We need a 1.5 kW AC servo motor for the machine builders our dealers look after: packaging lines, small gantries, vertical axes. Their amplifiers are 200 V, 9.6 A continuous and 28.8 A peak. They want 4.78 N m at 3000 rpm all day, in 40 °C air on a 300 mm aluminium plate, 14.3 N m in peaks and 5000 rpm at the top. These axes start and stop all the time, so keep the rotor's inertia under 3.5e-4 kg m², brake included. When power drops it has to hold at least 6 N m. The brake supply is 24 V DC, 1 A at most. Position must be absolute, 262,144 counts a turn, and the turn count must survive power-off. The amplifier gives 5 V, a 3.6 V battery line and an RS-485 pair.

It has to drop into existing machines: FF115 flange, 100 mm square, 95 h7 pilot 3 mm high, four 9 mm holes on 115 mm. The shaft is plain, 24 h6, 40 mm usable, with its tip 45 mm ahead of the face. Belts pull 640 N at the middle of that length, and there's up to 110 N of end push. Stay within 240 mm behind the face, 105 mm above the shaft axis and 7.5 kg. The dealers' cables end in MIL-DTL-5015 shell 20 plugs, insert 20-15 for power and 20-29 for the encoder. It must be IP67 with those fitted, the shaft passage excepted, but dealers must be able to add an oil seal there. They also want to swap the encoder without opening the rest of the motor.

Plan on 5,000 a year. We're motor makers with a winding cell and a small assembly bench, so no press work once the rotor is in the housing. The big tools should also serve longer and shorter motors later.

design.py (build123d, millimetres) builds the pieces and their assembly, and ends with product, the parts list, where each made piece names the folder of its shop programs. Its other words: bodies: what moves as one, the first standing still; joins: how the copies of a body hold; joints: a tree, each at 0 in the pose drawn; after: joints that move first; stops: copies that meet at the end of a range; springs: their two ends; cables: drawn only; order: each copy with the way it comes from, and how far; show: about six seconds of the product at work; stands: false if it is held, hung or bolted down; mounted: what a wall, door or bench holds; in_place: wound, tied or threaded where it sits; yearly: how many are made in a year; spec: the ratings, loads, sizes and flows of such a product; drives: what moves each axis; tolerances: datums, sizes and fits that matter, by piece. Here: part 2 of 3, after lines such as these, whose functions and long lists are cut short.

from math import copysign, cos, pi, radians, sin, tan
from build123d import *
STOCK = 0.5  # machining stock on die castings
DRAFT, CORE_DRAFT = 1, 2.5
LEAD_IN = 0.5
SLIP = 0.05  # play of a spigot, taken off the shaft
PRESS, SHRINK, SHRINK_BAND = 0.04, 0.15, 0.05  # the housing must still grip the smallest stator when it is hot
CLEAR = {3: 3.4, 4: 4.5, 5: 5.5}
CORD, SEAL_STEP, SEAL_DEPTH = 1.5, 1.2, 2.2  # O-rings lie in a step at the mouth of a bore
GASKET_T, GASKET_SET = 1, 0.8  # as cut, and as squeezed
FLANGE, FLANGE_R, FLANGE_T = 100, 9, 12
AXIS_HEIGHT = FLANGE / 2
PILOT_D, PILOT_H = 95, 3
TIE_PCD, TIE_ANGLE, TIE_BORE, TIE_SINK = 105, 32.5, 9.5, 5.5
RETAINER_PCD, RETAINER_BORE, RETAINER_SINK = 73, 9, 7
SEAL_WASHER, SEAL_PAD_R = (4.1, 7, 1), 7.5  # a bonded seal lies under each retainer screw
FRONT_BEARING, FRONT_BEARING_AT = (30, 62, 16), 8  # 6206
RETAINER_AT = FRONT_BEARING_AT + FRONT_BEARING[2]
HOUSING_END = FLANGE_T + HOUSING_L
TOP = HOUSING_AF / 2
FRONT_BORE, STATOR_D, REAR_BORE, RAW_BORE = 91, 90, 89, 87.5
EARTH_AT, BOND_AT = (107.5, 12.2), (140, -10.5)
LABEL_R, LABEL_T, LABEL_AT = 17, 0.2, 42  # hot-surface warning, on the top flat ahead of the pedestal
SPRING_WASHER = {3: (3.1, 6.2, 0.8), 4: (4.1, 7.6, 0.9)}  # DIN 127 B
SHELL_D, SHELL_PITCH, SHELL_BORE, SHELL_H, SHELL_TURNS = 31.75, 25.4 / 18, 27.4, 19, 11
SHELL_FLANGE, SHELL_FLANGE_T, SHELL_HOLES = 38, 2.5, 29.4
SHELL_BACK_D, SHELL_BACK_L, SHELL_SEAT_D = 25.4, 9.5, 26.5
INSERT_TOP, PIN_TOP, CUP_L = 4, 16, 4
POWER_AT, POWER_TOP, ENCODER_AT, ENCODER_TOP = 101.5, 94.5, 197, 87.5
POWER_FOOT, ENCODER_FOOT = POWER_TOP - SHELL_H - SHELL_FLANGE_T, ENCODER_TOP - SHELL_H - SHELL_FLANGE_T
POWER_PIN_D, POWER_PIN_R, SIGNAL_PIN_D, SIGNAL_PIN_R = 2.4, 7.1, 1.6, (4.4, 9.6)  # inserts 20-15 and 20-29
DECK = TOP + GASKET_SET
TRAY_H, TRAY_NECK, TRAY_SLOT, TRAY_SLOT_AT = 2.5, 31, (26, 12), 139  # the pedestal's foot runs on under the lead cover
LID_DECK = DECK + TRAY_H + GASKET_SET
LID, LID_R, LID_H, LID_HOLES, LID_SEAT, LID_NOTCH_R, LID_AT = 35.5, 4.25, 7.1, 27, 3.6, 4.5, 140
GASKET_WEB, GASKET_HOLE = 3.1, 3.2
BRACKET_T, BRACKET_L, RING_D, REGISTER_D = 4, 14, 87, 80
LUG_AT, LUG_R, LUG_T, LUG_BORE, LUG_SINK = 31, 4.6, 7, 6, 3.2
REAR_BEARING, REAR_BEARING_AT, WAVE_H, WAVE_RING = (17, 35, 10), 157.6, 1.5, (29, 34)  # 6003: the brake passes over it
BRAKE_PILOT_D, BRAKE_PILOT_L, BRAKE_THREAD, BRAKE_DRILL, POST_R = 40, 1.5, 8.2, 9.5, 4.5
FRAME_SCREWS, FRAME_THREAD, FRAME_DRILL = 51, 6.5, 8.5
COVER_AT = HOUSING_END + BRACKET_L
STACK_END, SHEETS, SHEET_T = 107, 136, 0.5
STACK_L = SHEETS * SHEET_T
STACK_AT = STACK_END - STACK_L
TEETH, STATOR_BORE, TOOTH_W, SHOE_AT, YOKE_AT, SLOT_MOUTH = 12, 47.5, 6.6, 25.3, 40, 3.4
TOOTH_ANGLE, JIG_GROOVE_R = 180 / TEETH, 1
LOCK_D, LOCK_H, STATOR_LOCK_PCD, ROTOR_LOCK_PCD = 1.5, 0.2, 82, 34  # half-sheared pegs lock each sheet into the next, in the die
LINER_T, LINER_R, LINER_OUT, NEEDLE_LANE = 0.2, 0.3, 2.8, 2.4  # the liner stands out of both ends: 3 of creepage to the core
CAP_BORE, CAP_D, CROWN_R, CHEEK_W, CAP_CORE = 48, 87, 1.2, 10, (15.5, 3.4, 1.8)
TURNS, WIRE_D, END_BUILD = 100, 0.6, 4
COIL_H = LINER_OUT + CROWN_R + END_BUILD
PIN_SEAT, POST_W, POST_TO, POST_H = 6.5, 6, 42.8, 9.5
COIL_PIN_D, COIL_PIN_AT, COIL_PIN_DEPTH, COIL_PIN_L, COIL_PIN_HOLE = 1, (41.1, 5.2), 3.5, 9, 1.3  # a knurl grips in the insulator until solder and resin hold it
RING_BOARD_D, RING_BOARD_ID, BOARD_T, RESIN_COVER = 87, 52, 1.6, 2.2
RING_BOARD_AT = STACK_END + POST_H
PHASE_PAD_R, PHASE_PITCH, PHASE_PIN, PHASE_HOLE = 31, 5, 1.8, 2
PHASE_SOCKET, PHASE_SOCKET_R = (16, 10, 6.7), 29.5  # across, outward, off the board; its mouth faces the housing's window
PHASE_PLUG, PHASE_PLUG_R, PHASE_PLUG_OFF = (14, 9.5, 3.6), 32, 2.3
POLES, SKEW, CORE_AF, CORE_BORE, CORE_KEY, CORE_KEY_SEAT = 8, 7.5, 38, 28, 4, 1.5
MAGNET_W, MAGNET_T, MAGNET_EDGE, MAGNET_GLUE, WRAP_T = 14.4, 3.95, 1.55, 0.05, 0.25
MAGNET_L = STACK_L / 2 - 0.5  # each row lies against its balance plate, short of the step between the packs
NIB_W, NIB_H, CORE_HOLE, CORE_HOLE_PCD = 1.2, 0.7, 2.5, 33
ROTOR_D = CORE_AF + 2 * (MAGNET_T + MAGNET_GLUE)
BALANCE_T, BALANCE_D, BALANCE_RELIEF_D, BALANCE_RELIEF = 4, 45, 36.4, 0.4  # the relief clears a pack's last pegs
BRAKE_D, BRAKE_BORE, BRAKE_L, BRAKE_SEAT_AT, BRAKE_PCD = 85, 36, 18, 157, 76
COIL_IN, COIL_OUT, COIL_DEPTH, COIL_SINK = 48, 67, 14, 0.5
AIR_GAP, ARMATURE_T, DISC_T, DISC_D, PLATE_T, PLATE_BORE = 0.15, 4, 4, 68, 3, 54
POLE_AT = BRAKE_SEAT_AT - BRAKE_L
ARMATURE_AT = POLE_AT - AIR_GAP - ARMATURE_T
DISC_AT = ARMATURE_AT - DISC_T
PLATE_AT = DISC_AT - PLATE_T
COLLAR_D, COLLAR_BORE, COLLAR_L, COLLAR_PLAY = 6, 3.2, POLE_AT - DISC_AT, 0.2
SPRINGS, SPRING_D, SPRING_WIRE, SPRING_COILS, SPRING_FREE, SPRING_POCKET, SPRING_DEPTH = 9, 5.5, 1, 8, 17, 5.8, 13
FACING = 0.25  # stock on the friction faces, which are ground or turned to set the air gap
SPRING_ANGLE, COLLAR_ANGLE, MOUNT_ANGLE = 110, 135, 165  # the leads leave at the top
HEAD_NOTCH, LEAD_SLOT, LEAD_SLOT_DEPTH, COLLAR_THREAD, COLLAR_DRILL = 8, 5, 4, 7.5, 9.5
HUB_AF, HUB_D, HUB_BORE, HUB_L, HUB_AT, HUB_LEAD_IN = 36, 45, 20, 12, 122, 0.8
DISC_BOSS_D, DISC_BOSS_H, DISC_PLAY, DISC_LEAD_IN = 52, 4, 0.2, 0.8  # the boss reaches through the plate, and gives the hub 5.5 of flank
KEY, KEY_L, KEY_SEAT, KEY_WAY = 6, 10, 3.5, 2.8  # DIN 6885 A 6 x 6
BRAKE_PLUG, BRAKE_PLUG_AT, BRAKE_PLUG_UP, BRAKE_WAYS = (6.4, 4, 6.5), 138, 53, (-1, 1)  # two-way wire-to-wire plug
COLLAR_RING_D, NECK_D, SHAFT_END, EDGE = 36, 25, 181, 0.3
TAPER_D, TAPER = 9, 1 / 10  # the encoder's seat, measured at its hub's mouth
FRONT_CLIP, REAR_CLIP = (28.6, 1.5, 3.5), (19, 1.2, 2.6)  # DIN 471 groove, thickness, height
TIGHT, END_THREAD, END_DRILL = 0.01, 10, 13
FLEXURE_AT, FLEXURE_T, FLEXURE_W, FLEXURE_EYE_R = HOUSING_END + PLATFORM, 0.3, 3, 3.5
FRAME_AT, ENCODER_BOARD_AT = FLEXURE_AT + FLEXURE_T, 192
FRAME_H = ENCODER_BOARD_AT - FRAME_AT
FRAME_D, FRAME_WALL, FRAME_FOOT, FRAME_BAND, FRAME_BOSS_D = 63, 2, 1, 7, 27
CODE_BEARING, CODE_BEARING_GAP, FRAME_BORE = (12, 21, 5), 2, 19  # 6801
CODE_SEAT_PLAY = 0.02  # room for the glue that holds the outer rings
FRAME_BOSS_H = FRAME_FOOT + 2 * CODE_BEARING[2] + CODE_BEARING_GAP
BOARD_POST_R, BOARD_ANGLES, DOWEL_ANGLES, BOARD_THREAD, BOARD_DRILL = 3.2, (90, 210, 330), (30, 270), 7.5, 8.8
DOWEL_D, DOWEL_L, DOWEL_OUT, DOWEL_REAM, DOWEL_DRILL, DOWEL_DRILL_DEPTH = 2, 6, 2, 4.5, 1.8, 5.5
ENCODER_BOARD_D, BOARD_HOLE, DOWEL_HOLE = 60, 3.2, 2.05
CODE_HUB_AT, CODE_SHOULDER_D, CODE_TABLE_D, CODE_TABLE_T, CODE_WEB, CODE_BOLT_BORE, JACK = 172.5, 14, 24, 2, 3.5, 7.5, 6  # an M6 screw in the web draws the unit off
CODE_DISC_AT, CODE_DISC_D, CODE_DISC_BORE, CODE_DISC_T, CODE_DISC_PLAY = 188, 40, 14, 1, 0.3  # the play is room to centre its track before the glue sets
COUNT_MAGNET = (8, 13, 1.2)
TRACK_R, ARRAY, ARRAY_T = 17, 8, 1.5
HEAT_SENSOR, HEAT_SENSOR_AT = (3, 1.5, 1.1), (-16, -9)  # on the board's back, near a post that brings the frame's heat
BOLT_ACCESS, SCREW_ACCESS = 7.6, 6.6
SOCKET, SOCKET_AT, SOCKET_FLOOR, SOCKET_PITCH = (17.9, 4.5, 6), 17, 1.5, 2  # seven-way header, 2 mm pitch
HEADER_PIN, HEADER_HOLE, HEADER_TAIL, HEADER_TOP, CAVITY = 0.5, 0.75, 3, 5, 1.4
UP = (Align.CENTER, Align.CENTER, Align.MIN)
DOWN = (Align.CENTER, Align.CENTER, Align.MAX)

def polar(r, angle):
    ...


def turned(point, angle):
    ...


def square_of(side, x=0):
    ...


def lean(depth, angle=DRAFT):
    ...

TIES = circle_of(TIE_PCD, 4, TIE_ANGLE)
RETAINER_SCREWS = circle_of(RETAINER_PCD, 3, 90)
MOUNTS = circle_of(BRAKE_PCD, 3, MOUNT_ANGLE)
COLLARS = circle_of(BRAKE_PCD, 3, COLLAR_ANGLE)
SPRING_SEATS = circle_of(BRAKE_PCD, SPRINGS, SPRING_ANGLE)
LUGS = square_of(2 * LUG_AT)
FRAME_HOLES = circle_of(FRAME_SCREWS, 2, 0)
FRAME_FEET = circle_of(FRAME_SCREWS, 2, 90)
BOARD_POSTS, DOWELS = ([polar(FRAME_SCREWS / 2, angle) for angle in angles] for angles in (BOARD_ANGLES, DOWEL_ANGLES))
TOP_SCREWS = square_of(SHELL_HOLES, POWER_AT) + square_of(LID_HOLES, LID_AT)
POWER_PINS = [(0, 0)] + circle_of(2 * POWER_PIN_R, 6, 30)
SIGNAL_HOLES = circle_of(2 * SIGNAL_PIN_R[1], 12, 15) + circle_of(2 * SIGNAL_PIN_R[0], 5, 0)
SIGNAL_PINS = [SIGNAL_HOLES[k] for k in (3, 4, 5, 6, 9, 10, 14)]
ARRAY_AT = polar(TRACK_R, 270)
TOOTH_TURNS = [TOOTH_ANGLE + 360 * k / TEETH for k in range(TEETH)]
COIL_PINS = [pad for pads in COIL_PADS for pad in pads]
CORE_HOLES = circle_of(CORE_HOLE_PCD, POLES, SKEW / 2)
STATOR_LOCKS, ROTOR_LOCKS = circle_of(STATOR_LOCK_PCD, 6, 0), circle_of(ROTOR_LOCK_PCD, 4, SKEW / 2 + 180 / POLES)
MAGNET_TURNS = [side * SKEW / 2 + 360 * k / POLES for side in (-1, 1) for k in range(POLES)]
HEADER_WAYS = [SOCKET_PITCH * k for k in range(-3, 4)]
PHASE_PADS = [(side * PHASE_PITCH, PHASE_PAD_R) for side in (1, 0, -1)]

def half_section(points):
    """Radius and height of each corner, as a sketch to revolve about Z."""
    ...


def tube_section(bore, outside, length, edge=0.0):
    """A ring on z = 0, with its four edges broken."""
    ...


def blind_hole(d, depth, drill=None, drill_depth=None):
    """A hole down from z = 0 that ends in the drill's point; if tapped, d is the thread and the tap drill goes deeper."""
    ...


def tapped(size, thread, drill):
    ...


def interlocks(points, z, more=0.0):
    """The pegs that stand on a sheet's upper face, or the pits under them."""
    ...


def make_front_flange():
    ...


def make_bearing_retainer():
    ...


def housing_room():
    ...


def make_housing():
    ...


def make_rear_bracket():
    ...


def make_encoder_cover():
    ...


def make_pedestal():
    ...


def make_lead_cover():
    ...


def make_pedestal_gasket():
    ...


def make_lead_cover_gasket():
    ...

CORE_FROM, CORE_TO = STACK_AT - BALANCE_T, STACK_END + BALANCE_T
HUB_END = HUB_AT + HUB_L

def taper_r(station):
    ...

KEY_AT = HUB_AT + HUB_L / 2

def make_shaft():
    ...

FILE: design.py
def rotor_outline():
    """An octagon; a nib at each corner spaces the magnets."""
    with BuildSketch() as outline:
        RegularPolygon(CORE_AF / 2, POLES, major_radius=False, rotation=180 / POLES + SKEW / 2)
        with PolarLocations(CORE_AF / 2 / cos(pi / POLES), POLES, 180 / POLES + SKEW / 2):
            Rectangle(2 * NIB_H, NIB_W * 0.7)
    return outline.sketch


def rotor_bore():
    """A tongue stands in the shaft's keyway."""
    with BuildSketch() as bore:
        Circle(CORE_BORE / 2)
        with Locations((0, CORE_BORE / 2 - CORE_KEY_SEAT + 0.2)):
            RectangleRounded(CORE_KEY - SLIP, CORE_KEY, EDGE, align=(Align.CENTER, Align.MIN), mode=Mode.SUBTRACT)
    return bore.sketch


def make_rotor_lamination():
    with BuildPart() as sheet:
        extrude(rotor_outline(), SHEET_T)
        extrude(rotor_bore(), SHEET_T, mode=Mode.SUBTRACT)
        with Locations(*CORE_HOLES):  # under each pole's middle, where little flux runs; they lower the inertia
            Hole(CORE_HOLE / 2)
        add(interlocks(ROTOR_LOCKS, SHEET_T, TIGHT))
        add(interlocks(ROTOR_LOCKS, 0), mode=Mode.SUBTRACT)
    return sheet.part


def make_magnet():
    foot, half = CORE_AF / 2 + MAGNET_GLUE, MAGNET_W / 2
    with BuildPart() as magnet:
        with BuildSketch():
            with BuildLine():
                Polyline((foot + MAGNET_EDGE, half), (foot, half), (foot, -half), (foot + MAGNET_EDGE, -half))
                ThreePointArc((foot + MAGNET_EDGE, -half), (foot + MAGNET_T, 0), (foot + MAGNET_EDGE, half))
            make_face()
        extrude(amount=MAGNET_L)
    return magnet.part


def make_ring(bore, outside, length, edge=0.0):
    with BuildPart() as ring:
        revolve(tube_section(bore, outside, length, edge), Axis.Z)
    return ring.part


BALANCE_FACE = [(BALANCE_RELIEF_D / 2 + BALANCE_RELIEF, BALANCE_T), (BALANCE_RELIEF_D / 2, BALANCE_T - BALANCE_RELIEF),
                (CORE_BORE / 2 + LEAD_IN, BALANCE_T - BALANCE_RELIEF), (CORE_BORE / 2, BALANCE_T - BALANCE_RELIEF - LEAD_IN)]


def make_balance_plate():
    with BuildPart() as plate:
        revolve(tube_section(CORE_BORE, BALANCE_D, BALANCE_T, LEAD_IN), Axis.Z)
        revolve(half_section([(0, BALANCE_T), *BALANCE_FACE, (0, BALANCE_FACE[-1][1])]), Axis.Z, mode=Mode.SUBTRACT)
    return plate.part


# ---------------------------------------------------------------- stator
def both_sides(side, apex):
    """The corners of a slot from those on the side of the tooth on X; its floor comes to a point where the flats at apex meet."""
    other = [turned((x, -y), 2 * TOOTH_ANGLE) for x, y in side[::-1]]
    return [*side, (apex, apex * tan(radians(TOOTH_ANGLE))), *other]


def wedge(x, lane):
    """Half the width that one tooth may fill at x, if a lane stays free in the middle of each slot."""
    return x * tan(radians(TOOTH_ANGLE)) - lane / 2 / cos(radians(TOOTH_ANGLE))


def slot_corners():
    """One slot, between the tooth on X and the next."""
    return both_sides([*[(x, wedge(x, SLOT_MOUTH)) for x in (STATOR_BORE / 2 - 1.5, SHOE_AT)], (SHOE_AT, TOOTH_W / 2), (YOKE_AT, TOOTH_W / 2)], YOKE_AT)


def stator_outline():
    with BuildSketch() as outline:
        Circle((STATOR_D + SHRINK) / 2)
        with PolarLocations(STATOR_D / 2, 4):  # grooves that clock the pack in the winder and the press
            Circle(JIG_GROOVE_R, mode=Mode.SUBTRACT)
    return outline.sketch


def slotted(outline, bore):
    with BuildSketch() as face:
        add(outline)
        Circle(bore / 2, mode=Mode.SUBTRACT)
        with PolarLocations(0, TEETH):
            Polygon(*slot_corners(), align=None, mode=Mode.SUBTRACT)
    return face.sketch


def make_stator_lamination():
    with BuildPart() as sheet:
        extrude(slotted(stator_outline(), STATOR_BORE), SHEET_T)
        add(interlocks(STATOR_LOCKS, SHEET_T, TIGHT))
        add(interlocks(STATOR_LOCKS, 0), mode=Mode.SUBTRACT)
    return sheet.part


WIND_IN, WIND_OUT, WIND_W = SHOE_AT + LINER_T, YOKE_AT - LINER_T, TOOTH_W / 2 + LINER_T
LINER_L, LINER_LIP = STACK_L + 2 * LINER_OUT, wedge(SHOE_AT, NEEDLE_LANE)
LINER_BACK = both_sides([(SHOE_AT, LINER_LIP), (SHOE_AT, TOOTH_W / 2), (YOKE_AT, TOOTH_W / 2)], YOKE_AT)
LINER_FACE = both_sides([(WIND_IN, LINER_LIP), (WIND_IN, WIND_W), (WIND_OUT, WIND_W)], WIND_OUT)


def make_slot_liner():
    """One length of film lines a whole slot, and folds in behind both shoes."""
    with BuildPart() as liner:
        with BuildSketch() as section:
            Polygon(*LINER_BACK, *LINER_FACE[::-1], align=None)
            for folds, radius in ((LINER_FACE[1:-1], LINER_R), (LINER_BACK[1:-1], LINER_R + LINER_T)):
                fillet([section.vertices().sort_by_distance(fold)[0] for fold in folds], radius)
        extrude(amount=LINER_L / 2, both=True)
    return liner.part


def insulator_walls(draft):
    """What stands round the end turns: a cheek at each shoe, a ring on the yoke, and on the ring a post at each tooth."""
    base = Plane.XY.offset(LINER_OUT)
    with BuildPart() as walls:
        with BuildSketch(base):
            Circle(CAP_D / 2)
        extrude(amount=PIN_SEAT - LINER_OUT, taper=draft)
        with BuildSketch(base):
            RegularPolygon(WIND_OUT, TEETH, major_radius=False, rotation=TOOTH_ANGLE)
        extrude(amount=PIN_SEAT - LINER_OUT, taper=-draft, mode=Mode.SUBTRACT)
        with BuildSketch(base):
            with PolarLocations((WIND_OUT + POST_TO) / 2, TEETH):
                Rectangle(POST_TO - WIND_OUT, POST_W)
        extrude(amount=POST_H - LINER_OUT, taper=draft)
        with BuildSketch(base):
            with PolarLocations(WIND_IN - 1.5, TEETH):
                Rectangle(3, CHEEK_W)
            Circle(CAP_BORE / 2, mode=Mode.SUBTRACT)
        extrude(amount=COIL_H - LINER_OUT, taper=draft)
    return walls.part


def tooth_crown():
    with BuildPart() as crown:
        with BuildSketch(Plane.YZ.offset(WIND_IN - 0.5)):
            with Locations((0, LINER_OUT)):
                SlotOverall(2 * WIND_W, 2 * CROWN_R)
        extrude(amount=WIND_OUT - WIND_IN + 1)
        split(bisect_by=Plane.XY.offset(LINER_OUT))
    return crown.part


def make_tooth_insulator():
    """One ring covers an end of the core. The liners stand in its slots, and a crown on each tooth hides their edges from the wire."""
    with BuildPart() as insulator:
        with BuildSketch(mode=Mode.PRIVATE) as disc:
            Circle(CAP_D / 2)
        extrude(slotted(disc.sketch, CAP_BORE), LINER_OUT)
        add(insulator_walls(DRAFT))
        with PolarLocations(0, TEETH):
            add(tooth_crown())
        with BuildSketch():  # cored out, and clear of the last sheet's pegs
            with PolarLocations(STATOR_LOCK_PCD / 2 + LOCK_D - CAP_CORE[0] / 2, TEETH):
                SlotOverall(*CAP_CORE[:2])
        extrude(amount=CAP_CORE[2], taper=3, mode=Mode.SUBTRACT)
        with Locations(*[(*turned(pin, -TOOTH_ANGLE), PIN_SEAT) for pin in COIL_PINS]):
            Cylinder((COIL_PIN_D - TIGHT) / 2, COIL_PIN_DEPTH, align=DOWN, mode=Mode.SUBTRACT)
    return insulator.part


def coil_outside():
    """A coil fills its half of two slots, up to the needle's lanes."""
    with BuildPart() as block:
        with BuildSketch(Plane.YZ.offset(WIND_IN)):
            RectangleRounded(2 * wedge(WIND_OUT, NEEDLE_LANE) + 0.2, STACK_L + 2 * COIL_H, CROWN_R + END_BUILD + 1)
        extrude(amount=WIND_OUT - WIND_IN)
        with BuildSketch():
            Polygon(*[(x, side * wedge(x, NEEDLE_LANE)) for x, side in ((WIND_IN, -1), (WIND_OUT, -1), (WIND_OUT, 1), (WIND_IN, 1))], align=None)
        extrude(amount=STACK_L, both=True, mode=Mode.INTERSECT)
    return block.part


def make_coil():
    """The turns on one tooth, wound thicker toward the yoke, as one solid"""
    with BuildPart() as coil:
        add(coil_outside())
        with BuildSketch(Plane.YZ):
            RectangleRounded(2 * WIND_W, LINER_L + 2 * CROWN_R, CROWN_R)
        extrude(amount=YOKE_AT, mode=Mode.SUBTRACT)
        with Locations(Rot(0, 0, 0), Rot(0, 0, -2 * TOOTH_ANGLE)):
            add(make_slot_liner(), mode=Mode.SUBTRACT)
    return coil.part


def make_connection_board():
    with BuildPart() as board:
        revolve(tube_section(RING_BOARD_ID, RING_BOARD_D, BOARD_T), Axis.Z)
        with Locations(*COIL_PINS):
            Hole(COIL_PIN_HOLE / 2)
        with Locations(*PHASE_PADS):
            Hole(PHASE_HOLE / 2)
    return board.part


def phase_block(size, radius, z, more=0.0):
    """Socket or plug, on the connection board's back."""
    with BuildPart() as block:
        with Locations((0, radius, z)):
            Box(size[0] + more, size[1], size[2] + more, align=(Align.CENTER, Align.MIN, Align.MIN))
    return block.part


PHASE_KEY = ((PHASE_PITCH / 2, PHASE_PLUG[1], PHASE_PLUG[2] / 3), PHASE_PLUG_R, PHASE_PLUG_OFF + PHASE_PLUG[2])
PHASE_TAIL, PHASE_AXIS = BOARD_T + 0.6, PHASE_PLUG_OFF + PHASE_PLUG[2] / 2


def make_phase_socket():
    with BuildPart() as socket:
        add(phase_block(PHASE_SOCKET, PHASE_SOCKET_R, 0))
        add([phase_block(PHASE_PLUG, PHASE_PLUG_R, PHASE_PLUG_OFF), phase_block(*PHASE_KEY, 0.2)], mode=Mode.SUBTRACT)
        with Locations(*PHASE_PADS):
            Cylinder(PHASE_PIN / 2, PHASE_TAIL, align=DOWN)
    return socket.part


def make_phase_plug():
    with BuildPart() as plug:
        add([phase_block(PHASE_PLUG, PHASE_PLUG_R, PHASE_PLUG_OFF, PRESS), phase_block(*PHASE_KEY)])
        with Locations(*[Location((x, PHASE_PLUG_R + PHASE_PLUG[1], PHASE_AXIS), (-90, 0, 0)) for x, _ in PHASE_PADS]):
            Hole(PHASE_HOLE / 2, PHASE_PLUG[1] / 3)
    return plug.part


def resin_end(outside, height):
    """The resin round one end's turns, from the core's face."""
    with BuildPart() as end:
        revolve(half_section([(CAP_BORE / 2, LINER_OUT), (CAP_D / 2, LINER_OUT), (CAP_D / 2, 0), (outside / 2, 0), (outside / 2, height), (CAP_BORE / 2, height)]), Axis.Z)
        add(insulator_walls(0), rotation=(0, 0, TOOTH_ANGLE), mode=Mode.SUBTRACT)
        with Locations((0, 0, -STACK_L / 2)), PolarLocations(0, TEETH, TOOTH_ANGLE):
            add(coil_outside(), mode=Mode.SUBTRACT)
    return end.part


def make_stator_resin():
    """Cast under vacuum in the housing: it parts the phases, buries pins and board, and carries the end turns' heat to the wall."""
    with BuildPart() as resin:
        add(resin_end(REAR_BORE, POST_H + BOARD_T + RESIN_COVER))
        with Locations((0, 0, POST_H)):
            add(make_ring(RING_BOARD_ID, RING_BOARD_D, BOARD_T), mode=Mode.SUBTRACT)
        with Locations((0, 0, POST_H + BOARD_T)):
            add([phase_block(PHASE_SOCKET, PHASE_SOCKET_R, 0), make_phase_socket()], mode=Mode.SUBTRACT)
        with Locations(*[(x, y, PIN_SEAT - COIL_PIN_DEPTH) for x, y in COIL_PINS]):
            Cylinder(COIL_PIN_D / 2, COIL_PIN_L, align=UP, mode=Mode.SUBTRACT)
        with Locations(Location((0, 0, -STACK_L), (180, 0, 0))):
            add(resin_end(FRONT_BORE, POST_H))
        with Locations((0, 0, FLANGE_T - STACK_END)):  # the lead-in of the housing's seat
            add(housing_room(), mode=Mode.INTERSECT)
        with BuildSketch(Plane.XY.offset(LINER_OUT)):  # the needle's lanes
            with PolarLocations(CAP_BORE / 2, TEETH):
                Rectangle(WIND_OUT + 1 - CAP_BORE / 2, NEEDLE_LANE, align=(Align.MIN, Align.CENTER))
        extrude(amount=-LINER_L)
    return resin.part


# ---------------------------------------------------------------- brake
BRAKE_OUTSIDE = [(BRAKE_D / 2 - LEAD_IN, 0), (BRAKE_D / 2, LEAD_IN), (BRAKE_D / 2, BRAKE_L - LEAD_IN), (BRAKE_D / 2 - LEAD_IN, BRAKE_L)]
BRAKE_RECESS_AT = BRAKE_L - BRAKE_PILOT_L - 0.5
BRAKE_RECESS = [(BRAKE_PILOT_D / 2 + EDGE, BRAKE_L), (BRAKE_PILOT_D / 2, BRAKE_L - EDGE), (BRAKE_PILOT_D / 2, BRAKE_RECESS_AT), (BRAKE_BORE / 2, BRAKE_RECESS_AT)]  # the bracket's pilot centres it
BRAKE_MOUTH = [(BRAKE_BORE / 2 + EDGE, 0), (BRAKE_BORE / 2, EDGE)]


def make_brake_body():
    with BuildPart() as body:
        revolve(half_section([*BRAKE_MOUTH[::-1], *BRAKE_OUTSIDE, *BRAKE_RECESS]), Axis.Z)
        revolve(tube_section(COIL_IN, COIL_OUT, COIL_DEPTH), Axis.Z, mode=Mode.SUBTRACT)
        with Locations(*MOUNTS):
            Hole(CLEAR[4] / 2)
        with Locations(*[Location((x, y), (180, 0, 0)) for x, y in COLLARS]):
            add(tapped(3, COLLAR_THREAD, COLLAR_DRILL), mode=Mode.SUBTRACT)
        with Locations(*SPRING_SEATS):
            Cylinder(SPRING_POCKET / 2, SPRING_DEPTH, align=UP, mode=Mode.SUBTRACT)
        with Locations((0, BRAKE_PCD / 2)):
            Box(LEAD_SLOT, BRAKE_D - COIL_OUT + 4, LEAD_SLOT_DEPTH, align=UP, mode=Mode.SUBTRACT)
    return body.part


def notched(notches):
    """A brake plate's outline; each notch is a width, a count and the first one's angle."""
    with BuildSketch() as outline:
        Circle(BRAKE_D / 2)
        for width, count, first in notches:
            with PolarLocations(BRAKE_PCD / 2 + 5, count, first):
                SlotCenterToCenter(10, width, mode=Mode.SUBTRACT)
        fillet([v for v in outline.vertices() if abs(Vector(v).length - BRAKE_D / 2) < 0.01 and abs(v.Y) > 0.01], 1.5)
    return outline.sketch


PLATE_NOTCHES = [(HEAD_NOTCH, 3, MOUNT_ANGLE), (LEAD_SLOT + 1, 1, 90)]
ARMATURE_NOTCHES = [*PLATE_NOTCHES, (COLLAR_D + COLLAR_PLAY, 3, COLLAR_ANGLE)]
SINK_D = 6.72  # ISO 10642 M3


def make_armature():
    with BuildPart() as armature:
        extrude(notched(ARMATURE_NOTCHES), ARMATURE_T)
        Hole(BRAKE_BORE / 2)
    return armature.part


def make_brake_plate():
    with BuildPart() as plate:
        extrude(notched(PLATE_NOTCHES), PLATE_T)
        Hole(PLATE_BORE / 2)
        with Locations(*[Location((x, y), (180, 0, 0)) for x, y in COLLARS]):
            CounterSinkHole(COLLAR_BORE / 2, SINK_D / 2, PLATE_T, 90)
    return plate.part


def make_brake_collar():
    return make_ring(COLLAR_BORE, COLLAR_D, COLLAR_L)


def make_brake_spring():
    return make_ring(SPRING_D - 2 * SPRING_WIRE, SPRING_D, SPRING_DEPTH + AIR_GAP)


def hub_outline(play=0.0):
    with BuildSketch() as outline:
        Rectangle(HUB_AF + play, HUB_AF + play, rotation=45)
        Circle((HUB_D + play) / 2, mode=Mode.INTERSECT)
    return outline.sketch


def hub_bore(d):
    with BuildSketch() as bore:
        Circle(d / 2)
        RectangleRounded(KEY + 0.04, HUB_BORE / 2 + KEY_WAY, 0.3, align=(Align.CENTER, Align.MIN))
    return bore.sketch


def hub_pressing(bore):
    """The end that enters the disc has a lead-in, inside a narrow flat for the punch's rim."""
    with BuildPart() as hub:
        extrude(hub_outline(), HUB_L - HUB_LEAD_IN)
        loft([Pos(0, 0, HUB_L - drop) * hub_outline(-2 * inset) for drop, inset in ((HUB_LEAD_IN, 0.2), (0, 0.2 + HUB_LEAD_IN))], ruled=True)
        extrude(hub_bore(bore), HUB_L, mode=Mode.SUBTRACT)
    return hub.part


def make_brake_hub():
    return hub_pressing(HUB_BORE)


def disc_moulding():
    """The square hole is narrowest in the boss, whose mouth has a lead-in."""
    face, mouth_at = DISC_T + FACING, DISC_LEAD_IN - DISC_BOSS_H
    with BuildPart() as moulding:
        revolve(half_section([(0, -DISC_BOSS_H), (DISC_BOSS_D / 2 - 0.2, -DISC_BOSS_H), (DISC_BOSS_D / 2, -FACING), (DISC_D / 2 - lean(face + FACING), -FACING), (DISC_D / 2, face), (0, face)]), Axis.Z)
        holes = ((-DISC_BOSS_H, 2 * DISC_LEAD_IN), (mouth_at, 0), (face, 2 * lean(face - mouth_at, 0.6)))
        loft([Pos(0, 0, z) * hub_outline(DISC_PLAY + more) for z, more in holes], ruled=True, mode=Mode.SUBTRACT)
    return moulding.part


def make_friction_disc():
    with BuildPart() as disc:
        add(disc_moulding())
        boss = DISC_BOSS_D / 2 + EDGE
        revolve(half_section([(0, -DISC_BOSS_H), (boss, -DISC_BOSS_H), (boss, 0), (DISC_D, 0), (DISC_D, DISC_T), (0, DISC_T)]), Axis.Z, mode=Mode.INTERSECT)
    return disc.part


def make_key():
    with BuildPart() as key:
        with BuildSketch(Plane.XZ.offset(KEY_SEAT - HUB_BORE / 2)):
            SlotOverall(KEY_L, KEY, rotation=90)
        extrude(amount=-KEY)
    return key.part


# ---------------------------------------------------------------- encoder
def flexure_outline():
    """A slender ring with four eyes: two for the bracket, and between them two for the frame."""
    with BuildSketch() as outline:
        Circle((FRAME_SCREWS + FLEXURE_W) / 2)
        Circle((FRAME_SCREWS - FLEXURE_W) / 2, mode=Mode.SUBTRACT)
        with Locations(*FRAME_HOLES, *FRAME_FEET):
            Circle(FLEXURE_EYE_R)
        fillet([v for v in outline.vertices() if min(abs(v.X), abs(v.Y)) > 1], 1.5)
    return outline.sketch


def make_encoder_flexure():
    with BuildPart() as flexure:
        extrude(flexure_outline(), FLEXURE_T)
        with Locations(*FRAME_HOLES, *FRAME_FEET):
            Hole(BOARD_HOLE / 2)
    return flexure.part


CODE_SEAT_R = (CODE_BEARING[1] + CODE_SEAT_PLAY) / 2
FRAME_SEATS = [[(CODE_SEAT_R + EDGE, face), (CODE_SEAT_R, face + way * EDGE), (CODE_SEAT_R, face + way * CODE_BEARING[2]), (FRAME_BORE / 2, face + way * CODE_BEARING[2])]
               for face, way in ((FRAME_FOOT, 1), (FRAME_BOSS_H, -1))]
FRAME_RIM = [(FRAME_D / 2 - EDGE, FRAME_FOOT), (FRAME_D / 2, FRAME_FOOT + EDGE), (FRAME_D / 2, FRAME_BAND)]


def frame_core(seat):
    """One bearing's seat as cast, up to the middle of the shoulder."""
    (_, face), _, (r, floor), (hole, _) = seat
    floor -= copysign(STOCK, floor - face)
    middle = (FRAME_FOOT + FRAME_BOSS_H) / 2
    with BuildPart() as core:
        revolve(half_section([(0, face), (r - 0.3, face), (r - 0.6, floor), (hole - 0.4, floor), (hole - 0.5, middle), (0, middle)]), Axis.Z)
    return core.part


def frame_casting():
    r, floor, top = FRAME_D / 2, FRAME_FOOT + FRAME_WALL, FRAME_H + STOCK
    with BuildPart() as casting:
        revolve(half_section([(0, FRAME_FOOT), (r + 0.5, FRAME_FOOT), (r, top), (r - FRAME_WALL + 0.4, top), (r - FRAME_WALL - 0.2, floor + 0.6), (r - FRAME_WALL - 0.8, floor),
                              (FRAME_BOSS_D / 2 + 1.3, floor), (FRAME_BOSS_D / 2 + 0.5, floor + 0.8), (FRAME_BOSS_D / 2, FRAME_BOSS_H), (0, FRAME_BOSS_H)]), Axis.Z)
        with BuildSketch(Plane.XY.offset(floor)):  # posts for the board's screws and dowels
            for angle in (*BOARD_ANGLES, *DOWEL_ANGLES):
                with PolarLocations(FRAME_SCREWS / 2 + 1.3, 1, angle):
                    SlotCenterToCenter(2.6, 2 * BOARD_POST_R + 0.6)
        extrude(amount=top - floor, taper=1.5)
        with Locations(*[(x, y, FRAME_FOOT) for x, y in FRAME_FEET]):
            Cone(BOARD_POST_R, BOARD_POST_R + 0.2, FRAME_FOOT + STOCK, align=DOWN)
        with Locations(*[(x, y, FRAME_FOOT) for x, y in FRAME_HOLES]):  # round the heads of the bracket's screws
            Cone(SCREW_ACCESS / 2, SCREW_ACCESS / 2 + 0.15, FRAME_WALL, align=UP, mode=Mode.SUBTRACT)
        add([frame_core(seat) for seat in FRAME_SEATS], mode=Mode.SUBTRACT)
    return casting.part


def make_encoder_frame():
    with BuildPart() as frame:
        add(frame_casting())
        front, rear = FRAME_SEATS
        cut = [(FRAME_RIM[0][0], 0), *FRAME_RIM, (FRAME_D, FRAME_BAND), (FRAME_D, FRAME_H), (rear[0][0], FRAME_H), *rear, *front[::-1], (front[0][0], 0)]
        revolve(half_section(cut), Axis.Z, mode=Mode.INTERSECT)
        with Locations(*[Location((x, y), (180, 0, 0)) for x, y in FRAME_FEET]):
            add(tapped(3, FRAME_THREAD, FRAME_DRILL), mode=Mode.SUBTRACT)
        with Locations(*[(x, y, FRAME_H) for x, y in BOARD_POSTS]):
            add(tapped(3, BOARD_THREAD, BOARD_DRILL), mode=Mode.SUBTRACT)
        with Locations(*[(x, y, FRAME_H) for x, y in DOWELS]):
            add(blind_hole(DOWEL_D, DOWEL_REAM, DOWEL_DRILL, DOWEL_DRILL_DEPTH), mode=Mode.SUBTRACT)
    return frame.part


CODE_BORE_L, CODE_TABLE, CODE_HUB_L = SHAFT_END + 1 - CODE_HUB_AT, CODE_DISC_AT - CODE_HUB_AT, CODE_DISC_AT + CODE_DISC_T - CODE_HUB_AT
CODE_JOURNAL_R, CODE_SHOULDER, CODE_PILOT_R = (CODE_BEARING[0] + TIGHT) / 2, FRAME_AT + FRAME_BOSS_H - CODE_HUB_AT, (CODE_DISC_BORE - CODE_DISC_PLAY) / 2
CODE_HUB_NECK = [(CODE_JOURNAL_R - EDGE, 0), (CODE_JOURNAL_R, EDGE), (CODE_JOURNAL_R, CODE_SHOULDER), (CODE_SHOULDER_D / 2, CODE_SHOULDER),
                 (CODE_SHOULDER_D / 2, CODE_TABLE - CODE_TABLE_T), (CODE_TABLE_D / 2, CODE_TABLE - CODE_TABLE_T)]
CODE_HUB_TABLE = [(CODE_PILOT_R - EDGE, CODE_HUB_L), (CODE_PILOT_R, CODE_HUB_L - EDGE), (CODE_PILOT_R, CODE_TABLE), (CODE_TABLE_D / 2, CODE_TABLE)]
CODE_HUB_BORE = [(TAPER_D / 2 + EDGE, 0), *[(taper_r(CODE_HUB_AT + z), z) for z in (EDGE, CODE_BORE_L)]]


def make_encoder_hub():
    seat = CODE_BORE_L + CODE_WEB
    with BuildPart() as hub:
        revolve(half_section([*CODE_HUB_NECK, *CODE_HUB_TABLE[::-1], (CODE_BOLT_BORE / 2, CODE_HUB_L), (CODE_BOLT_BORE / 2, seat), (JACK / 2, seat), (JACK / 2, CODE_BORE_L), *CODE_HUB_BORE[::-1]]), Axis.Z)
    return hub.part


def encoder_board_outline():
    """A notch over each screw that holds the flexure to the bracket."""
    with BuildSketch() as outline:
        Circle(ENCODER_BOARD_D / 2)
        with PolarLocations(FRAME_SCREWS / 2 + 5, len(FRAME_HOLES)):
            SlotCenterToCenter(10, SCREW_ACCESS, mode=Mode.SUBTRACT)
    return outline.sketch

def make_encoder_board():
    with BuildPart() as board:
        extrude(encoder_board_outline(), BOARD_T)
        Hole(BOLT_ACCESS / 2)
        with Locations(*BOARD_POSTS):
            Hole(BOARD_HOLE / 2)
        with Locations(*DOWELS):
            Hole(DOWEL_HOLE / 2)
        with Locations(*[(x, SOCKET_AT) for x in HEADER_WAYS]):
            Hole(HEADER_HOLE / 2)
    return board.part


def make_dowel(d, length):
    with BuildPart() as dowel:
        Cylinder(d / 2, length, align=UP)
        chamfer(dowel.edges().filter_by(GeomType.CIRCLE), d / 10)
    return dowel.part


def make_block(length, width, height, edge=0.3):
    with BuildPart() as block:
        Box(length, width, height, align=UP)
        chamfer(block.edges().group_by(Axis.Z)[-1], edge)
    return block.part


def make_socket(length, width, height, ways):
    with BuildPart() as socket:
        Box(length, width, height, align=UP)
        with Locations((0, 0, SOCKET_FLOOR)):
            Box(length - 1.2, width - 1.2, height, align=UP, mode=Mode.SUBTRACT)
            with Locations((0, width / 2)):  # key slot
                Box(length / 4, width, height, align=UP, mode=Mode.SUBTRACT)
        with Locations(*[(x, 0) for x in ways]):
            Hole(HEADER_PIN / 2 - TIGHT)
    return socket.part


def make_plug(length, width, height, ways):
    with BuildPart() as plug:
        Box(length - 1.2 + PRESS, width - 1.2 + PRESS, height, align=UP)
        with Locations((0, width / 4)):
            Box(length / 4 - 0.2, width / 2, height, align=UP)
        with Locations(*[(x, 0, height) for x in ways]):
            CounterBoreHole(HEADER_PIN / 2, CAVITY / 2, height + SOCKET_FLOOR - HEADER_TOP)
    return plug.part


def make_pin(d, below, above):
    with BuildPart() as pin:
        with Locations((0, 0, -below)):
            Cylinder(d / 2, below + above, align=UP)
        fillet(pin.edges().sort_by(Axis.Z)[-1], d / 2 - 0.1)
    return pin.part


# ---------------------------------------------------------------- bought parts
def make_receptacle(cavities, pins, pin_d, key_side):
    r, crests = SHELL_D / 2, []
    for k in range(SHELL_TURNS):
        z = SHELL_H + SHELL_FLANGE_T - 2.2 - k * SHELL_PITCH
        crests += [(r, z), (r - 0.7, z - 0.45 * SHELL_PITCH), (r, z - 0.9 * SHELL_PITCH)]
    top = SHELL_FLANGE_T + SHELL_H
    with BuildPart() as shell:
        with BuildSketch():
            RectangleRounded(SHELL_FLANGE, SHELL_FLANGE, (SHELL_FLANGE - SHELL_HOLES) / 2)
            with Locations(*square_of(SHELL_HOLES)):
                Circle(GASKET_HOLE / 2, mode=Mode.SUBTRACT)
        extrude(amount=SHELL_FLANGE_T)
        revolve(half_section([(0, -SHELL_BACK_L), (SHELL_BACK_D / 2, -SHELL_BACK_L), (SHELL_BACK_D / 2, 1), (r, 1), *crests[::-1], (r - 0.8, top - 1.4), (r - 0.8, top - 0.3), (r - 1.1, top),
                              (SHELL_BORE / 2, top), (SHELL_BORE / 2, INSERT_TOP), (0, INSERT_TOP)]), Axis.Z)
        with Locations((key_side * SHELL_BORE / 2, 0, INSERT_TOP)):
            Box(3, 2, top - INSERT_TOP - 1, align=UP)
        with Locations(*[(x, y, INSERT_TOP) for x, y in cavities]):  # those without a contact are plugged
            Cylinder(pin_d / 2, 2, align=DOWN, mode=Mode.SUBTRACT)
        with Locations(*pins):
            Hole(pin_d / 2)
    return shell.part


def make_receptacle_gasket():
    with BuildPart() as gasket:
        with BuildSketch():
            RectangleRounded(SHELL_FLANGE - 0.4, SHELL_FLANGE - 0.4, (SHELL_FLANGE - 0.4 - SHELL_HOLES) / 2)
            Circle(SHELL_SEAT_D / 2, mode=Mode.SUBTRACT)
            with Locations(*square_of(SHELL_HOLES)):
                Circle(GASKET_HOLE / 2, mode=Mode.SUBTRACT)
        extrude(amount=GASKET_T)
    return gasket.part


def make_bearing_rings(bore, outside, width):
    """The inner ring with its raceway, and the outer ring with its seals and its balls, which are drawn as one bead"""
    split_d, land, edge, ball_r = bore + 0.32 * (outside - bore), outside / 2 - 0.16 * (outside - bore), 0.3, 0.13 * (outside - bore)
    a, b = split_d / 2 + 0.2, outside / 2
    with BuildPart() as inner:
        revolve(tube_section(bore, split_d, width, edge), Axis.Z)
        with Locations((0, 0, width / 2)):
            Torus((bore + outside) / 4, ball_r + TIGHT, mode=Mode.SUBTRACT)
    with BuildPart() as outer:
        revolve(half_section([(a, edge), (land, edge), (land, 0), (b - edge, 0), (b, edge), (b, width - edge), (b - edge, width), (land, width), (land, width - edge), (a, width - edge)]), Axis.Z)
        with Locations((0, 0, width / 2)):
            Torus((bore + outside) / 4, ball_r)
    return inner.part, outer.part


def make_snap_ring(groove, thickness, height):
    with BuildPart() as ring:
        with BuildSketch():
            with Locations((0, -height / 4)):
                Circle(groove / 2 + 0.75 * height)
            with Locations(*[(x, groove / 2 + 2.2) for x in (-2.9, 2.9)]):
                Circle(2.3)
                Circle(1, mode=Mode.SUBTRACT)
            Circle(groove / 2, mode=Mode.SUBTRACT)
            Rectangle(1.6, groove, align=(Align.CENTER, Align.MIN), mode=Mode.SUBTRACT)
        extrude(amount=thickness)
    return ring.part


def make_wave_washer(strip=0.4):
    rims = [Edge.make_spline([(*polar(r, 15 * k), (WAVE_H - strip) / 2 * (1 + cos(radians(45 * k)))) for k in range(24)], periodic=True) for r in (d / 2 for d in WAVE_RING)]
    with BuildPart() as washer:
        extrude(Face.make_surface_from_curves(*rims), strip, dir=(0, 0, 1))
    return washer.part


def make_o_ring(bore):
    with BuildPart() as ring:
        Torus((bore + CORD) / 2, CORD / 2)
    return ring.part


def make_cap_screw(d, length):
    """ISO 4762"""
    head, key = {3: (5.5, 2.5), 4: (7, 3), 5: (8.5, 4)}[d]
    with BuildPart() as screw:
        revolve(half_section([(0, -length), (0.38 * d, -length), (d / 2, 0.12 * d - length), (d / 2, 0), (head / 2, 0), (head / 2, 0.9 * d), (head / 2 - 0.09 * d, d), (0, d)]), Axis.Z)
        with BuildSketch(Plane.XY.offset(d)):
            RegularPolygon(key / 2, 6, major_radius=False)
        extrude(amount=-0.55 * d, mode=Mode.SUBTRACT)
    return screw.part


def make_pan_screw(d, length):
    """ISO 7045"""
    head, height = {3: (5.6, 2.4), 4: (8, 3.1)}[d]
    with BuildPart() as screw:
        revolve(half_section([(0, -length), (0.38 * d, -length), (d / 2, 0.12 * d - length), (d / 2, 0), (head / 2, 0), (head / 2, height), (0, height)]), Axis.Z)
        fillet(screw.edges().sort_by(Axis.Z)[-1], 0.55 * height)
        with BuildSketch(Plane.XY.offset(height)):
            Rectangle(0.55 * head, 0.22 * d)
            Rectangle(0.22 * d, 0.55 * head)
        extrude(amount=-0.55 * height, mode=Mode.SUBTRACT)
    return screw.part


def make_sunk_screw(length):
    """ISO 10642 M3"""
    with BuildPart() as screw:
        revolve(half_section([(0, -length), (1.2, -length), (1.5, 0.3 - length), (1.5, 1.5 - SINK_D / 2), (SINK_D / 2, 0), (0, 0)]), Axis.Z)
        with BuildSketch():
            RegularPolygon(1, 6, major_radius=False)
        extrude(amount=-1.3, mode=Mode.SUBTRACT)
    return screw.part


def make_spring_washer(size):
    """Pressed flat."""
    bore, outside, thickness = SPRING_WASHER[size]
    with BuildPart() as washer:
        with BuildSketch():
            Circle(outside / 2)
            Circle(bore / 2, mode=Mode.SUBTRACT)
            Rectangle(outside, 0.3, align=(Align.MIN, Align.CENTER), mode=Mode.SUBTRACT)
        extrude(amount=thickness)
    return washer.part


def make_serrated_washer():
    """DIN 6798 A M4, with its teeth pressed down to the gasket's thickness."""
    with BuildPart() as washer:
        revolve(tube_section(4.3, 8, GASKET_SET), Axis.Z)
        with PolarLocations(4, 11):
            Box(1.8, 0.3, GASKET_SET, align=UP, mode=Mode.SUBTRACT)
    return washer.part


LUG_SHEET, LUG_TAIL = 0.8, 11


def make_earth_terminal():
    with BuildPart() as lug:
        with BuildSketch():
            Circle(4)
            Rectangle(LUG_TAIL, 3.4, align=(Align.MAX, Align.CENTER))
            Circle(2.15, mode=Mode.SUBTRACT)
        extrude(amount=LUG_SHEET)
        with BuildSketch(Plane.YZ.offset(-LUG_TAIL)):
            with Locations((0, 2)):
                Circle(1.8)
        extrude(amount=5)
    return lug.part


def make_warning_label():
    """A triangle that points to the front, to be read from behind the motor."""
    with BuildPart() as label:
        with BuildSketch() as outline:
            RegularPolygon(LABEL_R, 3, rotation=180)
            fillet(outline.vertices(), 2)
        extrude(amount=LABEL_T)
    return label.part


# ---------------------------------------------------------------- placing
def at(station, x=0.0, y=0.0, turn=0.0, flip=False):
    """On the motor's axis, Z to the rear (flipped: to the front) and Y up."""
    return Plane((station, x, AXIS_HEIGHT + y), x_dir=(0, 1, 0), z_dir=(1, 0, 0)).location * Rot(0, 0, turn) * Rot(180 * flip, 0, 0)


def on_top(station, across, height):
    return Location((station, across, AXIS_HEIGHT + height))


if __name__ == "__main__":
    front_inner, front_outer = make_bearing_rings(*FRONT_BEARING)
    rear_inner, rear_outer = make_bearing_rings(*REAR_BEARING)
    code_inner, code_outer = make_bearing_rings(*CODE_BEARING)
    code_bearings = [at(FRAME_AT + z) for z in (FRAME_FOOT, FRAME_BOSS_H - CODE_BEARING[2])]
    liner, coil_pin, dowel, seal_washer, earth_washer = make_slot_liner(), make_dowel(COIL_PIN_D, COIL_PIN_L), make_dowel(DOWEL_D, DOWEL_L), make_ring(*SEAL_WASHER), make_spring_washer(4)
    stator_sheet, rotor_sheet, insulator, coil, magnet = make_stator_lamination(), make_rotor_lamination(), make_tooth_insulator(), make_coil(), make_magnet()
    balance_plate, collar, spring, shell_gasket = make_balance_plate(), make_brake_collar(), make_brake_spring(), make_receptacle_gasket()
    power_pin, signal_pin = (make_pin(d, SHELL_BACK_L + CUP_L, PIN_TOP) for d in (POWER_PIN_D, SIGNAL_PIN_D))
    header_pin = make_pin(HEADER_PIN, HEADER_TAIL, HEADER_TOP)
    tie_screw, retainer_screw, brake_screw, cover_screw, plate_screw = make_cap_screw(5, 16), make_cap_screw(4, 25), make_cap_screw(4, 25), make_cap_screw(3, 10), make_sunk_screw(16)
    pedestal_screw, lid_screw, tower_screw, frame_screw, board_screw = make_pan_screw(3, 30), make_pan_screw(3, 12), make_pan_screw(3, 10), make_pan_screw(3, 6), make_pan_screw(3, 8)
    squeeze, washer, lift = (GASKET_T - GASKET_SET) / 2, make_spring_washer(3), SPRING_WASHER[3][2]
    pedestal_seats, lid_seats, tower_seats = ([on_top(x, y, height) for x, y in screws] for screws, height in (
        (TOP_SCREWS[:4], POWER_FOOT + SHELL_FLANGE_T), (TOP_SCREWS[4:], LID_DECK + LID_SEAT), (square_of(SHELL_HOLES, ENCODER_AT), ENCODER_FOOT + SHELL_FLANGE_T)))
    assembly = Compound(children=[
        at(FLANGE_T) * make_housing(),  # Housing-1
        at(0) * make_front_flange(),  # Front flange-1
        at(HOUSING_END) * make_rear_bracket(),  # Rear bracket-1
        at(COVER_AT) * make_encoder_cover(),  # Encoder cover-1
        on_top(POWER_AT, 0, DECK) * make_pedestal(),  # Pedestal-1
        on_top(LID_AT, 0, LID_DECK) * make_lead_cover(),  # Lead cover-1
        at(0) * make_shaft(),  # Shaft-1
        at(FRONT_BEARING_AT) * front_inner,  # Front bearing inner ring-1
        at(FRONT_BEARING_AT) * front_outer,  # Front bearing outer ring-1
        at(REAR_BEARING_AT) * rear_inner,  # Rear bearing inner ring-1
        at(REAR_BEARING_AT) * rear_outer,  # Rear bearing outer ring-1
        at(FRONT_BEARING_AT - FRONT_CLIP[1]) * make_snap_ring(*FRONT_CLIP),  # Bearing snap ring-1
        at(RETAINER_AT) * make_bearing_retainer(),  # Bearing retainer-1
        at(REAR_BEARING_AT + REAR_BEARING[2]) * make_wave_washer(),  # Wave washer-1
        *[at(RETAINER_SINK - PILOT_H, x, y, flip=True) * seal_washer for x, y in RETAINER_SCREWS],  # Sealing washer
        *[at(RETAINER_SINK - PILOT_H - SEAL_WASHER[2], x, y, flip=True) * retainer_screw for x, y in RETAINER_SCREWS],  # Retainer screw
        *[at(TIE_SINK, x, y, flip=True) * tie_screw for x, y in TIES],  # Tie screw
        *[at(HOUSING_END + BRACKET_T, x, y) * tie_screw for x, y in TIES],  # Tie screw
        at(FLANGE_T + SEAL_DEPTH / 2) * make_o_ring(FRONT_BORE),  # Flange seal-1
        at(HOUSING_END - SEAL_DEPTH / 2) * make_o_ring(REAR_BORE),  # Bracket seal-1
        at(COVER_AT - SEAL_DEPTH / 2) * make_o_ring(REGISTER_D),  # Cover seal-1
        *[at(STACK_AT + k * SHEET_T, turn=TOOTH_ANGLE) * stator_sheet for k in range(SHEETS)],  # Stator lamination
        *[at(STACK_AT + STACK_L / 2, turn=turn) * liner for turn in TOOTH_TURNS],  # Slot liner
        *[at(station, turn=TOOTH_ANGLE, flip=front) * insulator for station, front in ((STACK_AT, True), (STACK_END, False))],  # Tooth insulator
        *[at(STACK_END + PIN_SEAT - COIL_PIN_DEPTH, x, y) * coil_pin for x, y in COIL_PINS],  # Coil pin
        *[at(STACK_AT + STACK_L / 2, turn=turn) * coil for turn in TOOTH_TURNS],  # Coil
        at(RING_BOARD_AT) * make_connection_board(),  # Connection board-1
        at(RING_BOARD_AT + BOARD_T) * make_phase_socket(),  # Phase socket-1
        at(RING_BOARD_AT + BOARD_T) * make_phase_plug(),  # Phase plug-1
        at(STACK_END) * make_stator_resin(),  # Stator resin-1
        *[at(STACK_AT + (k + 1) * SHEET_T, turn=180, flip=True) * rotor_sheet for k in range(SHEETS // 2)],  # Rotor lamination
        *[at(STACK_AT + k * SHEET_T) * rotor_sheet for k in range(SHEETS // 2, SHEETS)],  # Rotor lamination
        *[at(STACK_AT if k < POLES else STACK_END - MAGNET_L, turn=turn) * magnet for k, turn in enumerate(MAGNET_TURNS)],  # Magnet
        at(STACK_AT) * make_ring(ROTOR_D, ROTOR_D + 2 * WRAP_T, STACK_L),  # Magnet wrap-1
        *[place * balance_plate for place in (at(CORE_FROM), at(CORE_TO, flip=True))],  # Balance plate
        at(KEY_AT) * make_key(),  # Key-1
        at(HUB_AT) * make_brake_hub(),  # Brake hub-1
        at(HUB_END) * make_snap_ring(*REAR_CLIP),  # Hub snap ring-1
        at(POLE_AT) * make_brake_body(),  # Brake body-1
        at(POLE_AT + COIL_SINK) * make_ring(COIL_IN + 0.2, COIL_OUT - 0.2, COIL_DEPTH - COIL_SINK, 0.4),  # Brake coil-1
        *[at(POLE_AT - AIR_GAP, x, y) * spring for x, y in SPRING_SEATS],  # Brake spring
        at(ARMATURE_AT) * make_armature(),  # Armature-1
        at(DISC_AT) * make_friction_disc(),  # Friction disc-1
        *[at(DISC_AT, x, y) * collar for x, y in COLLARS],  # Brake collar
        at(PLATE_AT) * make_brake_plate(),  # Brake plate-1
        *[at(PLATE_AT, x, y, flip=True) * plate_screw for x, y in COLLARS],  # Plate screw
        *[at(POLE_AT, x, y, flip=True) * brake_screw for x, y in MOUNTS],  # Brake screw
        at(FRAME_AT) * make_encoder_frame(),  # Encoder frame-1
        at(FLEXURE_AT) * make_encoder_flexure(),  # Encoder flexure-1
        *[at(FLEXURE_AT, x, y, flip=True) * frame_screw for x, y in FRAME_FEET],  # Frame screw
        *[at(FRAME_AT, x, y) * frame_screw for x, y in FRAME_HOLES],  # Frame screw
        *[place * code_inner for place in code_bearings],  # Encoder bearing inner ring
        *[place * code_outer for place in code_bearings],  # Encoder bearing outer ring
        *[at(ENCODER_BOARD_AT + DOWEL_OUT - DOWEL_L, x, y) * dowel for x, y in DOWELS],  # Board dowel
        at(CODE_HUB_AT) * make_encoder_hub(),  # Encoder hub-1
        at(CODE_DISC_AT) * make_ring(CODE_DISC_BORE, CODE_DISC_D, CODE_DISC_T),  # Code disc-1
        at(CODE_DISC_AT + CODE_DISC_T) * make_ring(*COUNT_MAGNET),  # Count magnet-1
        at(CODE_HUB_AT + CODE_BORE_L + CODE_WEB) * make_cap_screw(4, 12),  # Centre bolt-1
        at(ENCODER_BOARD_AT) * make_encoder_board(),  # Encoder board-1
        at(ENCODER_BOARD_AT, *ARRAY_AT, flip=True) * make_block(ARRAY, ARRAY, ARRAY_T),  # Photodiode array-1
        at(ENCODER_BOARD_AT + BOARD_T, *HEAT_SENSOR_AT) * make_block(*HEAT_SENSOR),  # Temperature sensor-1
        at(ENCODER_BOARD_AT + BOARD_T, 0, SOCKET_AT) * make_socket(*SOCKET, HEADER_WAYS),  # Encoder socket-1
        *[at(ENCODER_BOARD_AT + BOARD_T, x, SOCKET_AT) * header_pin for x in HEADER_WAYS],  # Header pin
        at(ENCODER_BOARD_AT + BOARD_T + SOCKET_FLOOR, 0, SOCKET_AT) * make_plug(*SOCKET, HEADER_WAYS),  # Encoder plug-1
        at(BRAKE_PLUG_AT, 0, BRAKE_PLUG_UP) * make_socket(*BRAKE_PLUG, BRAKE_WAYS),  # Brake socket-1
        at(BRAKE_PLUG_AT + SOCKET_FLOOR, 0, BRAKE_PLUG_UP) * make_plug(*BRAKE_PLUG, BRAKE_WAYS),  # Brake plug-1
        *[at(ENCODER_BOARD_AT + BOARD_T, x, y) * board_screw for x, y in BOARD_POSTS],  # Board screw
        *[at(COVER_AT + LUG_T - LUG_SINK, x, y) * cover_screw for x, y in LUGS],  # Cover screw
        on_top(POWER_AT, 0, TOP - squeeze) * make_pedestal_gasket(),  # Pedestal gasket-1
        on_top(LID_AT, 0, DECK + TRAY_H - squeeze) * make_lead_cover_gasket(),  # Lead cover gasket-1
        *[on_top(station, 0, foot - GASKET_SET - squeeze) * shell_gasket for station, foot in ((POWER_AT, POWER_FOOT), (ENCODER_AT, ENCODER_FOOT))],  # Receptacle gasket
        on_top(POWER_AT, 0, POWER_FOOT) * make_receptacle(POWER_PINS, POWER_PINS, POWER_PIN_D, -1),  # Power receptacle-1
        on_top(ENCODER_AT, 0, ENCODER_FOOT) * make_receptacle(SIGNAL_HOLES, SIGNAL_PINS, SIGNAL_PIN_D, 1),  # Encoder receptacle-1
        *[on_top(POWER_AT + x, y, POWER_FOOT) * power_pin for x, y in POWER_PINS],  # Power contact
        *[on_top(ENCODER_AT + x, y, ENCODER_FOOT) * signal_pin for x, y in SIGNAL_PINS],  # Signal contact
        *[seat * washer for seat in pedestal_seats + lid_seats + tower_seats],  # Spring washer
        *[seat * Pos(0, 0, lift) * pedestal_screw for seat in pedestal_seats],  # Pedestal screw
        *[seat * Pos(0, 0, lift) * lid_screw for seat in lid_seats],  # Lead cover screw
        *[seat * Pos(0, 0, lift) * tower_screw for seat in tower_seats],  # Receptacle screw
        on_top(*EARTH_AT, TOP) * make_earth_terminal(),  # Earth terminal-1
        *[place * earth_washer for place in (on_top(*EARTH_AT, TOP + LUG_SHEET), on_top(*BOND_AT, DECK + TRAY_H))],  # Earth washer
        on_top(*EARTH_AT, TOP + LUG_SHEET + SPRING_WASHER[4][2]) * make_pan_screw(4, 6),  # Earth screw-1
        on_top(*BOND_AT, TOP) * make_serrated_washer(),  # Bonding washer-1
        on_top(*BOND_AT, DECK + TRAY_H + SPRING_WASHER[4][2]) * make_pan_screw(4, 10),  # Bonding screw-1
        on_top(LABEL_AT, 0, TOP) * make_warning_label(),  # Warning label-1
    ])


def copies(name, count, first=1):
    return [f"{name}-{k}" for k in range(first, first + count)]


def made(folder, material, finish):
    return {"folder": folder, "material": material, "finish": finish}


def bought(name, material, finish, grams, **more):
    return {"bought": name, "material": material, "finish": finish, "grams": grams, **more}


def screw(name):
    return {"bought": name, "finish": "zinc steel"}


def put(names, way, travel):
    return {"put": [names] if isinstance(names, str) else names, "from": way, "travel": travel}


def outward(turn):
    return [0, *polar(1, turn)]


FRONT, REAR, ABOVE, BELOW = [-1, 0, 0], [1, 0, 0], [0, 0, 1], [0, 0, -1]
BLACK = "#2e2d2f paint"
POWER_INLET, SIGNAL_INLET = "receptacle MS3102A20-15P with size 12 solder contacts, 500 V 23 A, conductive black plating", "receptacle MS3102A20-29P with size 16 solder contacts, 13 A, conductive black plating"
HEADER = "seven-way keyed pin header, 2 mm pitch, 2 A"
STATOR_PACK, ROTOR_CORE = copies("Stator lamination", SHEETS), copies("Rotor lamination", SHEETS)
ROTOR_PACKS = ROTOR_CORE[:SHEETS // 2], ROTOR_CORE[SHEETS // 2:]
INSULATORS, LINERS, PINS, COILS = copies("Tooth insulator", 2), copies("Slot liner", TEETH), copies("Coil pin", 2 * TEETH), copies("Coil", TEETH)
MAGNETS, BRAKE_SPRINGS = copies("Magnet", 2 * POLES), copies("Brake spring", SPRINGS)
CODE_INNER, CODE_OUTER = copies("Encoder bearing inner ring", 2), copies("Encoder bearing outer ring", 2)
REAR_BALLS, CODE_BALLS = "ball bearing 6003-2RS with contact seals, 17 x 35 x 10", "ball bearing 6801-ZZ C3, 12 x 21 x 5"
HEADER_PINS = copies("Header pin", len(HEADER_WAYS))
FRONT_RINGS, REAR_RINGS = (["%s bearing inner ring-1" % end, "%s bearing outer ring-1" % end] for end in ("Front", "Rear"))

# ---- wiring
POWER_WIRE, BRAKE_WIRE, SMALL_WIRE, BEND, POWER_BEND = 1.7, 1.3, 1, 4, 5.3
POWER_CUPS = [(POWER_AT + x, y, POWER_FOOT - SHELL_BACK_L - CUP_L) for x, y in POWER_PINS]
SIGNAL_CUPS = [(ENCODER_AT + x, y, ENCODER_FOOT - SHELL_BACK_L - CUP_L) for x, y in sorted(SIGNAL_PINS, key=lambda pin: -pin[1])]
# Each lead lies in a loop, so that its receptacle can be lifted out and its cover drawn back.
LOOP_AT, LOOP_PITCH, PHASE_LAYER, EARTH_LAYER, BRAKE_LAYER = 88, 2, TOP + 1.8, TOP + 3.8, TOP + 5.4
BRAKE_LOOP, SIGNAL_LOOP, BRAKE_LANE = (92.5, 6), (9.5, -3), TOP - 0.5
LEFT, RIGHT = [0, 1, 0], [0, -1, 0]


def wire(d, colour, *points):
    """Each point is a station, a distance across, a height over the axis and the way that the wire runs there."""
    return {"d": d, "finish": colour, "through": [["frame", [x, y, AXIS_HEIGHT + z], list(way)] for x, y, z, way in points]}


def jog(start, end):
    """Two arcs from one upright run to another."""
    step = Vector(end) - Vector(start)
    return (*start, ABOVE), (*(Vector(start) + step / 2), step.normalized() * 2 * step.normalized().Z - Vector(ABOVE)), (*end, ABOVE)


def loop(station, across, height, radius, cup, lane):
    """Half a turn under the power receptacle, then back to a lane and from there up into a contact's cup."""
    rise = cup[0] - max(cup[2] - height, 1.6 * abs(cup[1] - lane))
    back = [(rise, lane, height, REAR)] if rise > station + 1 else []
    return (station, across + radius, height, FRONT), (station - radius, across, height, RIGHT), (station, across - radius, height, REAR), *back, (*cup, ABOVE)
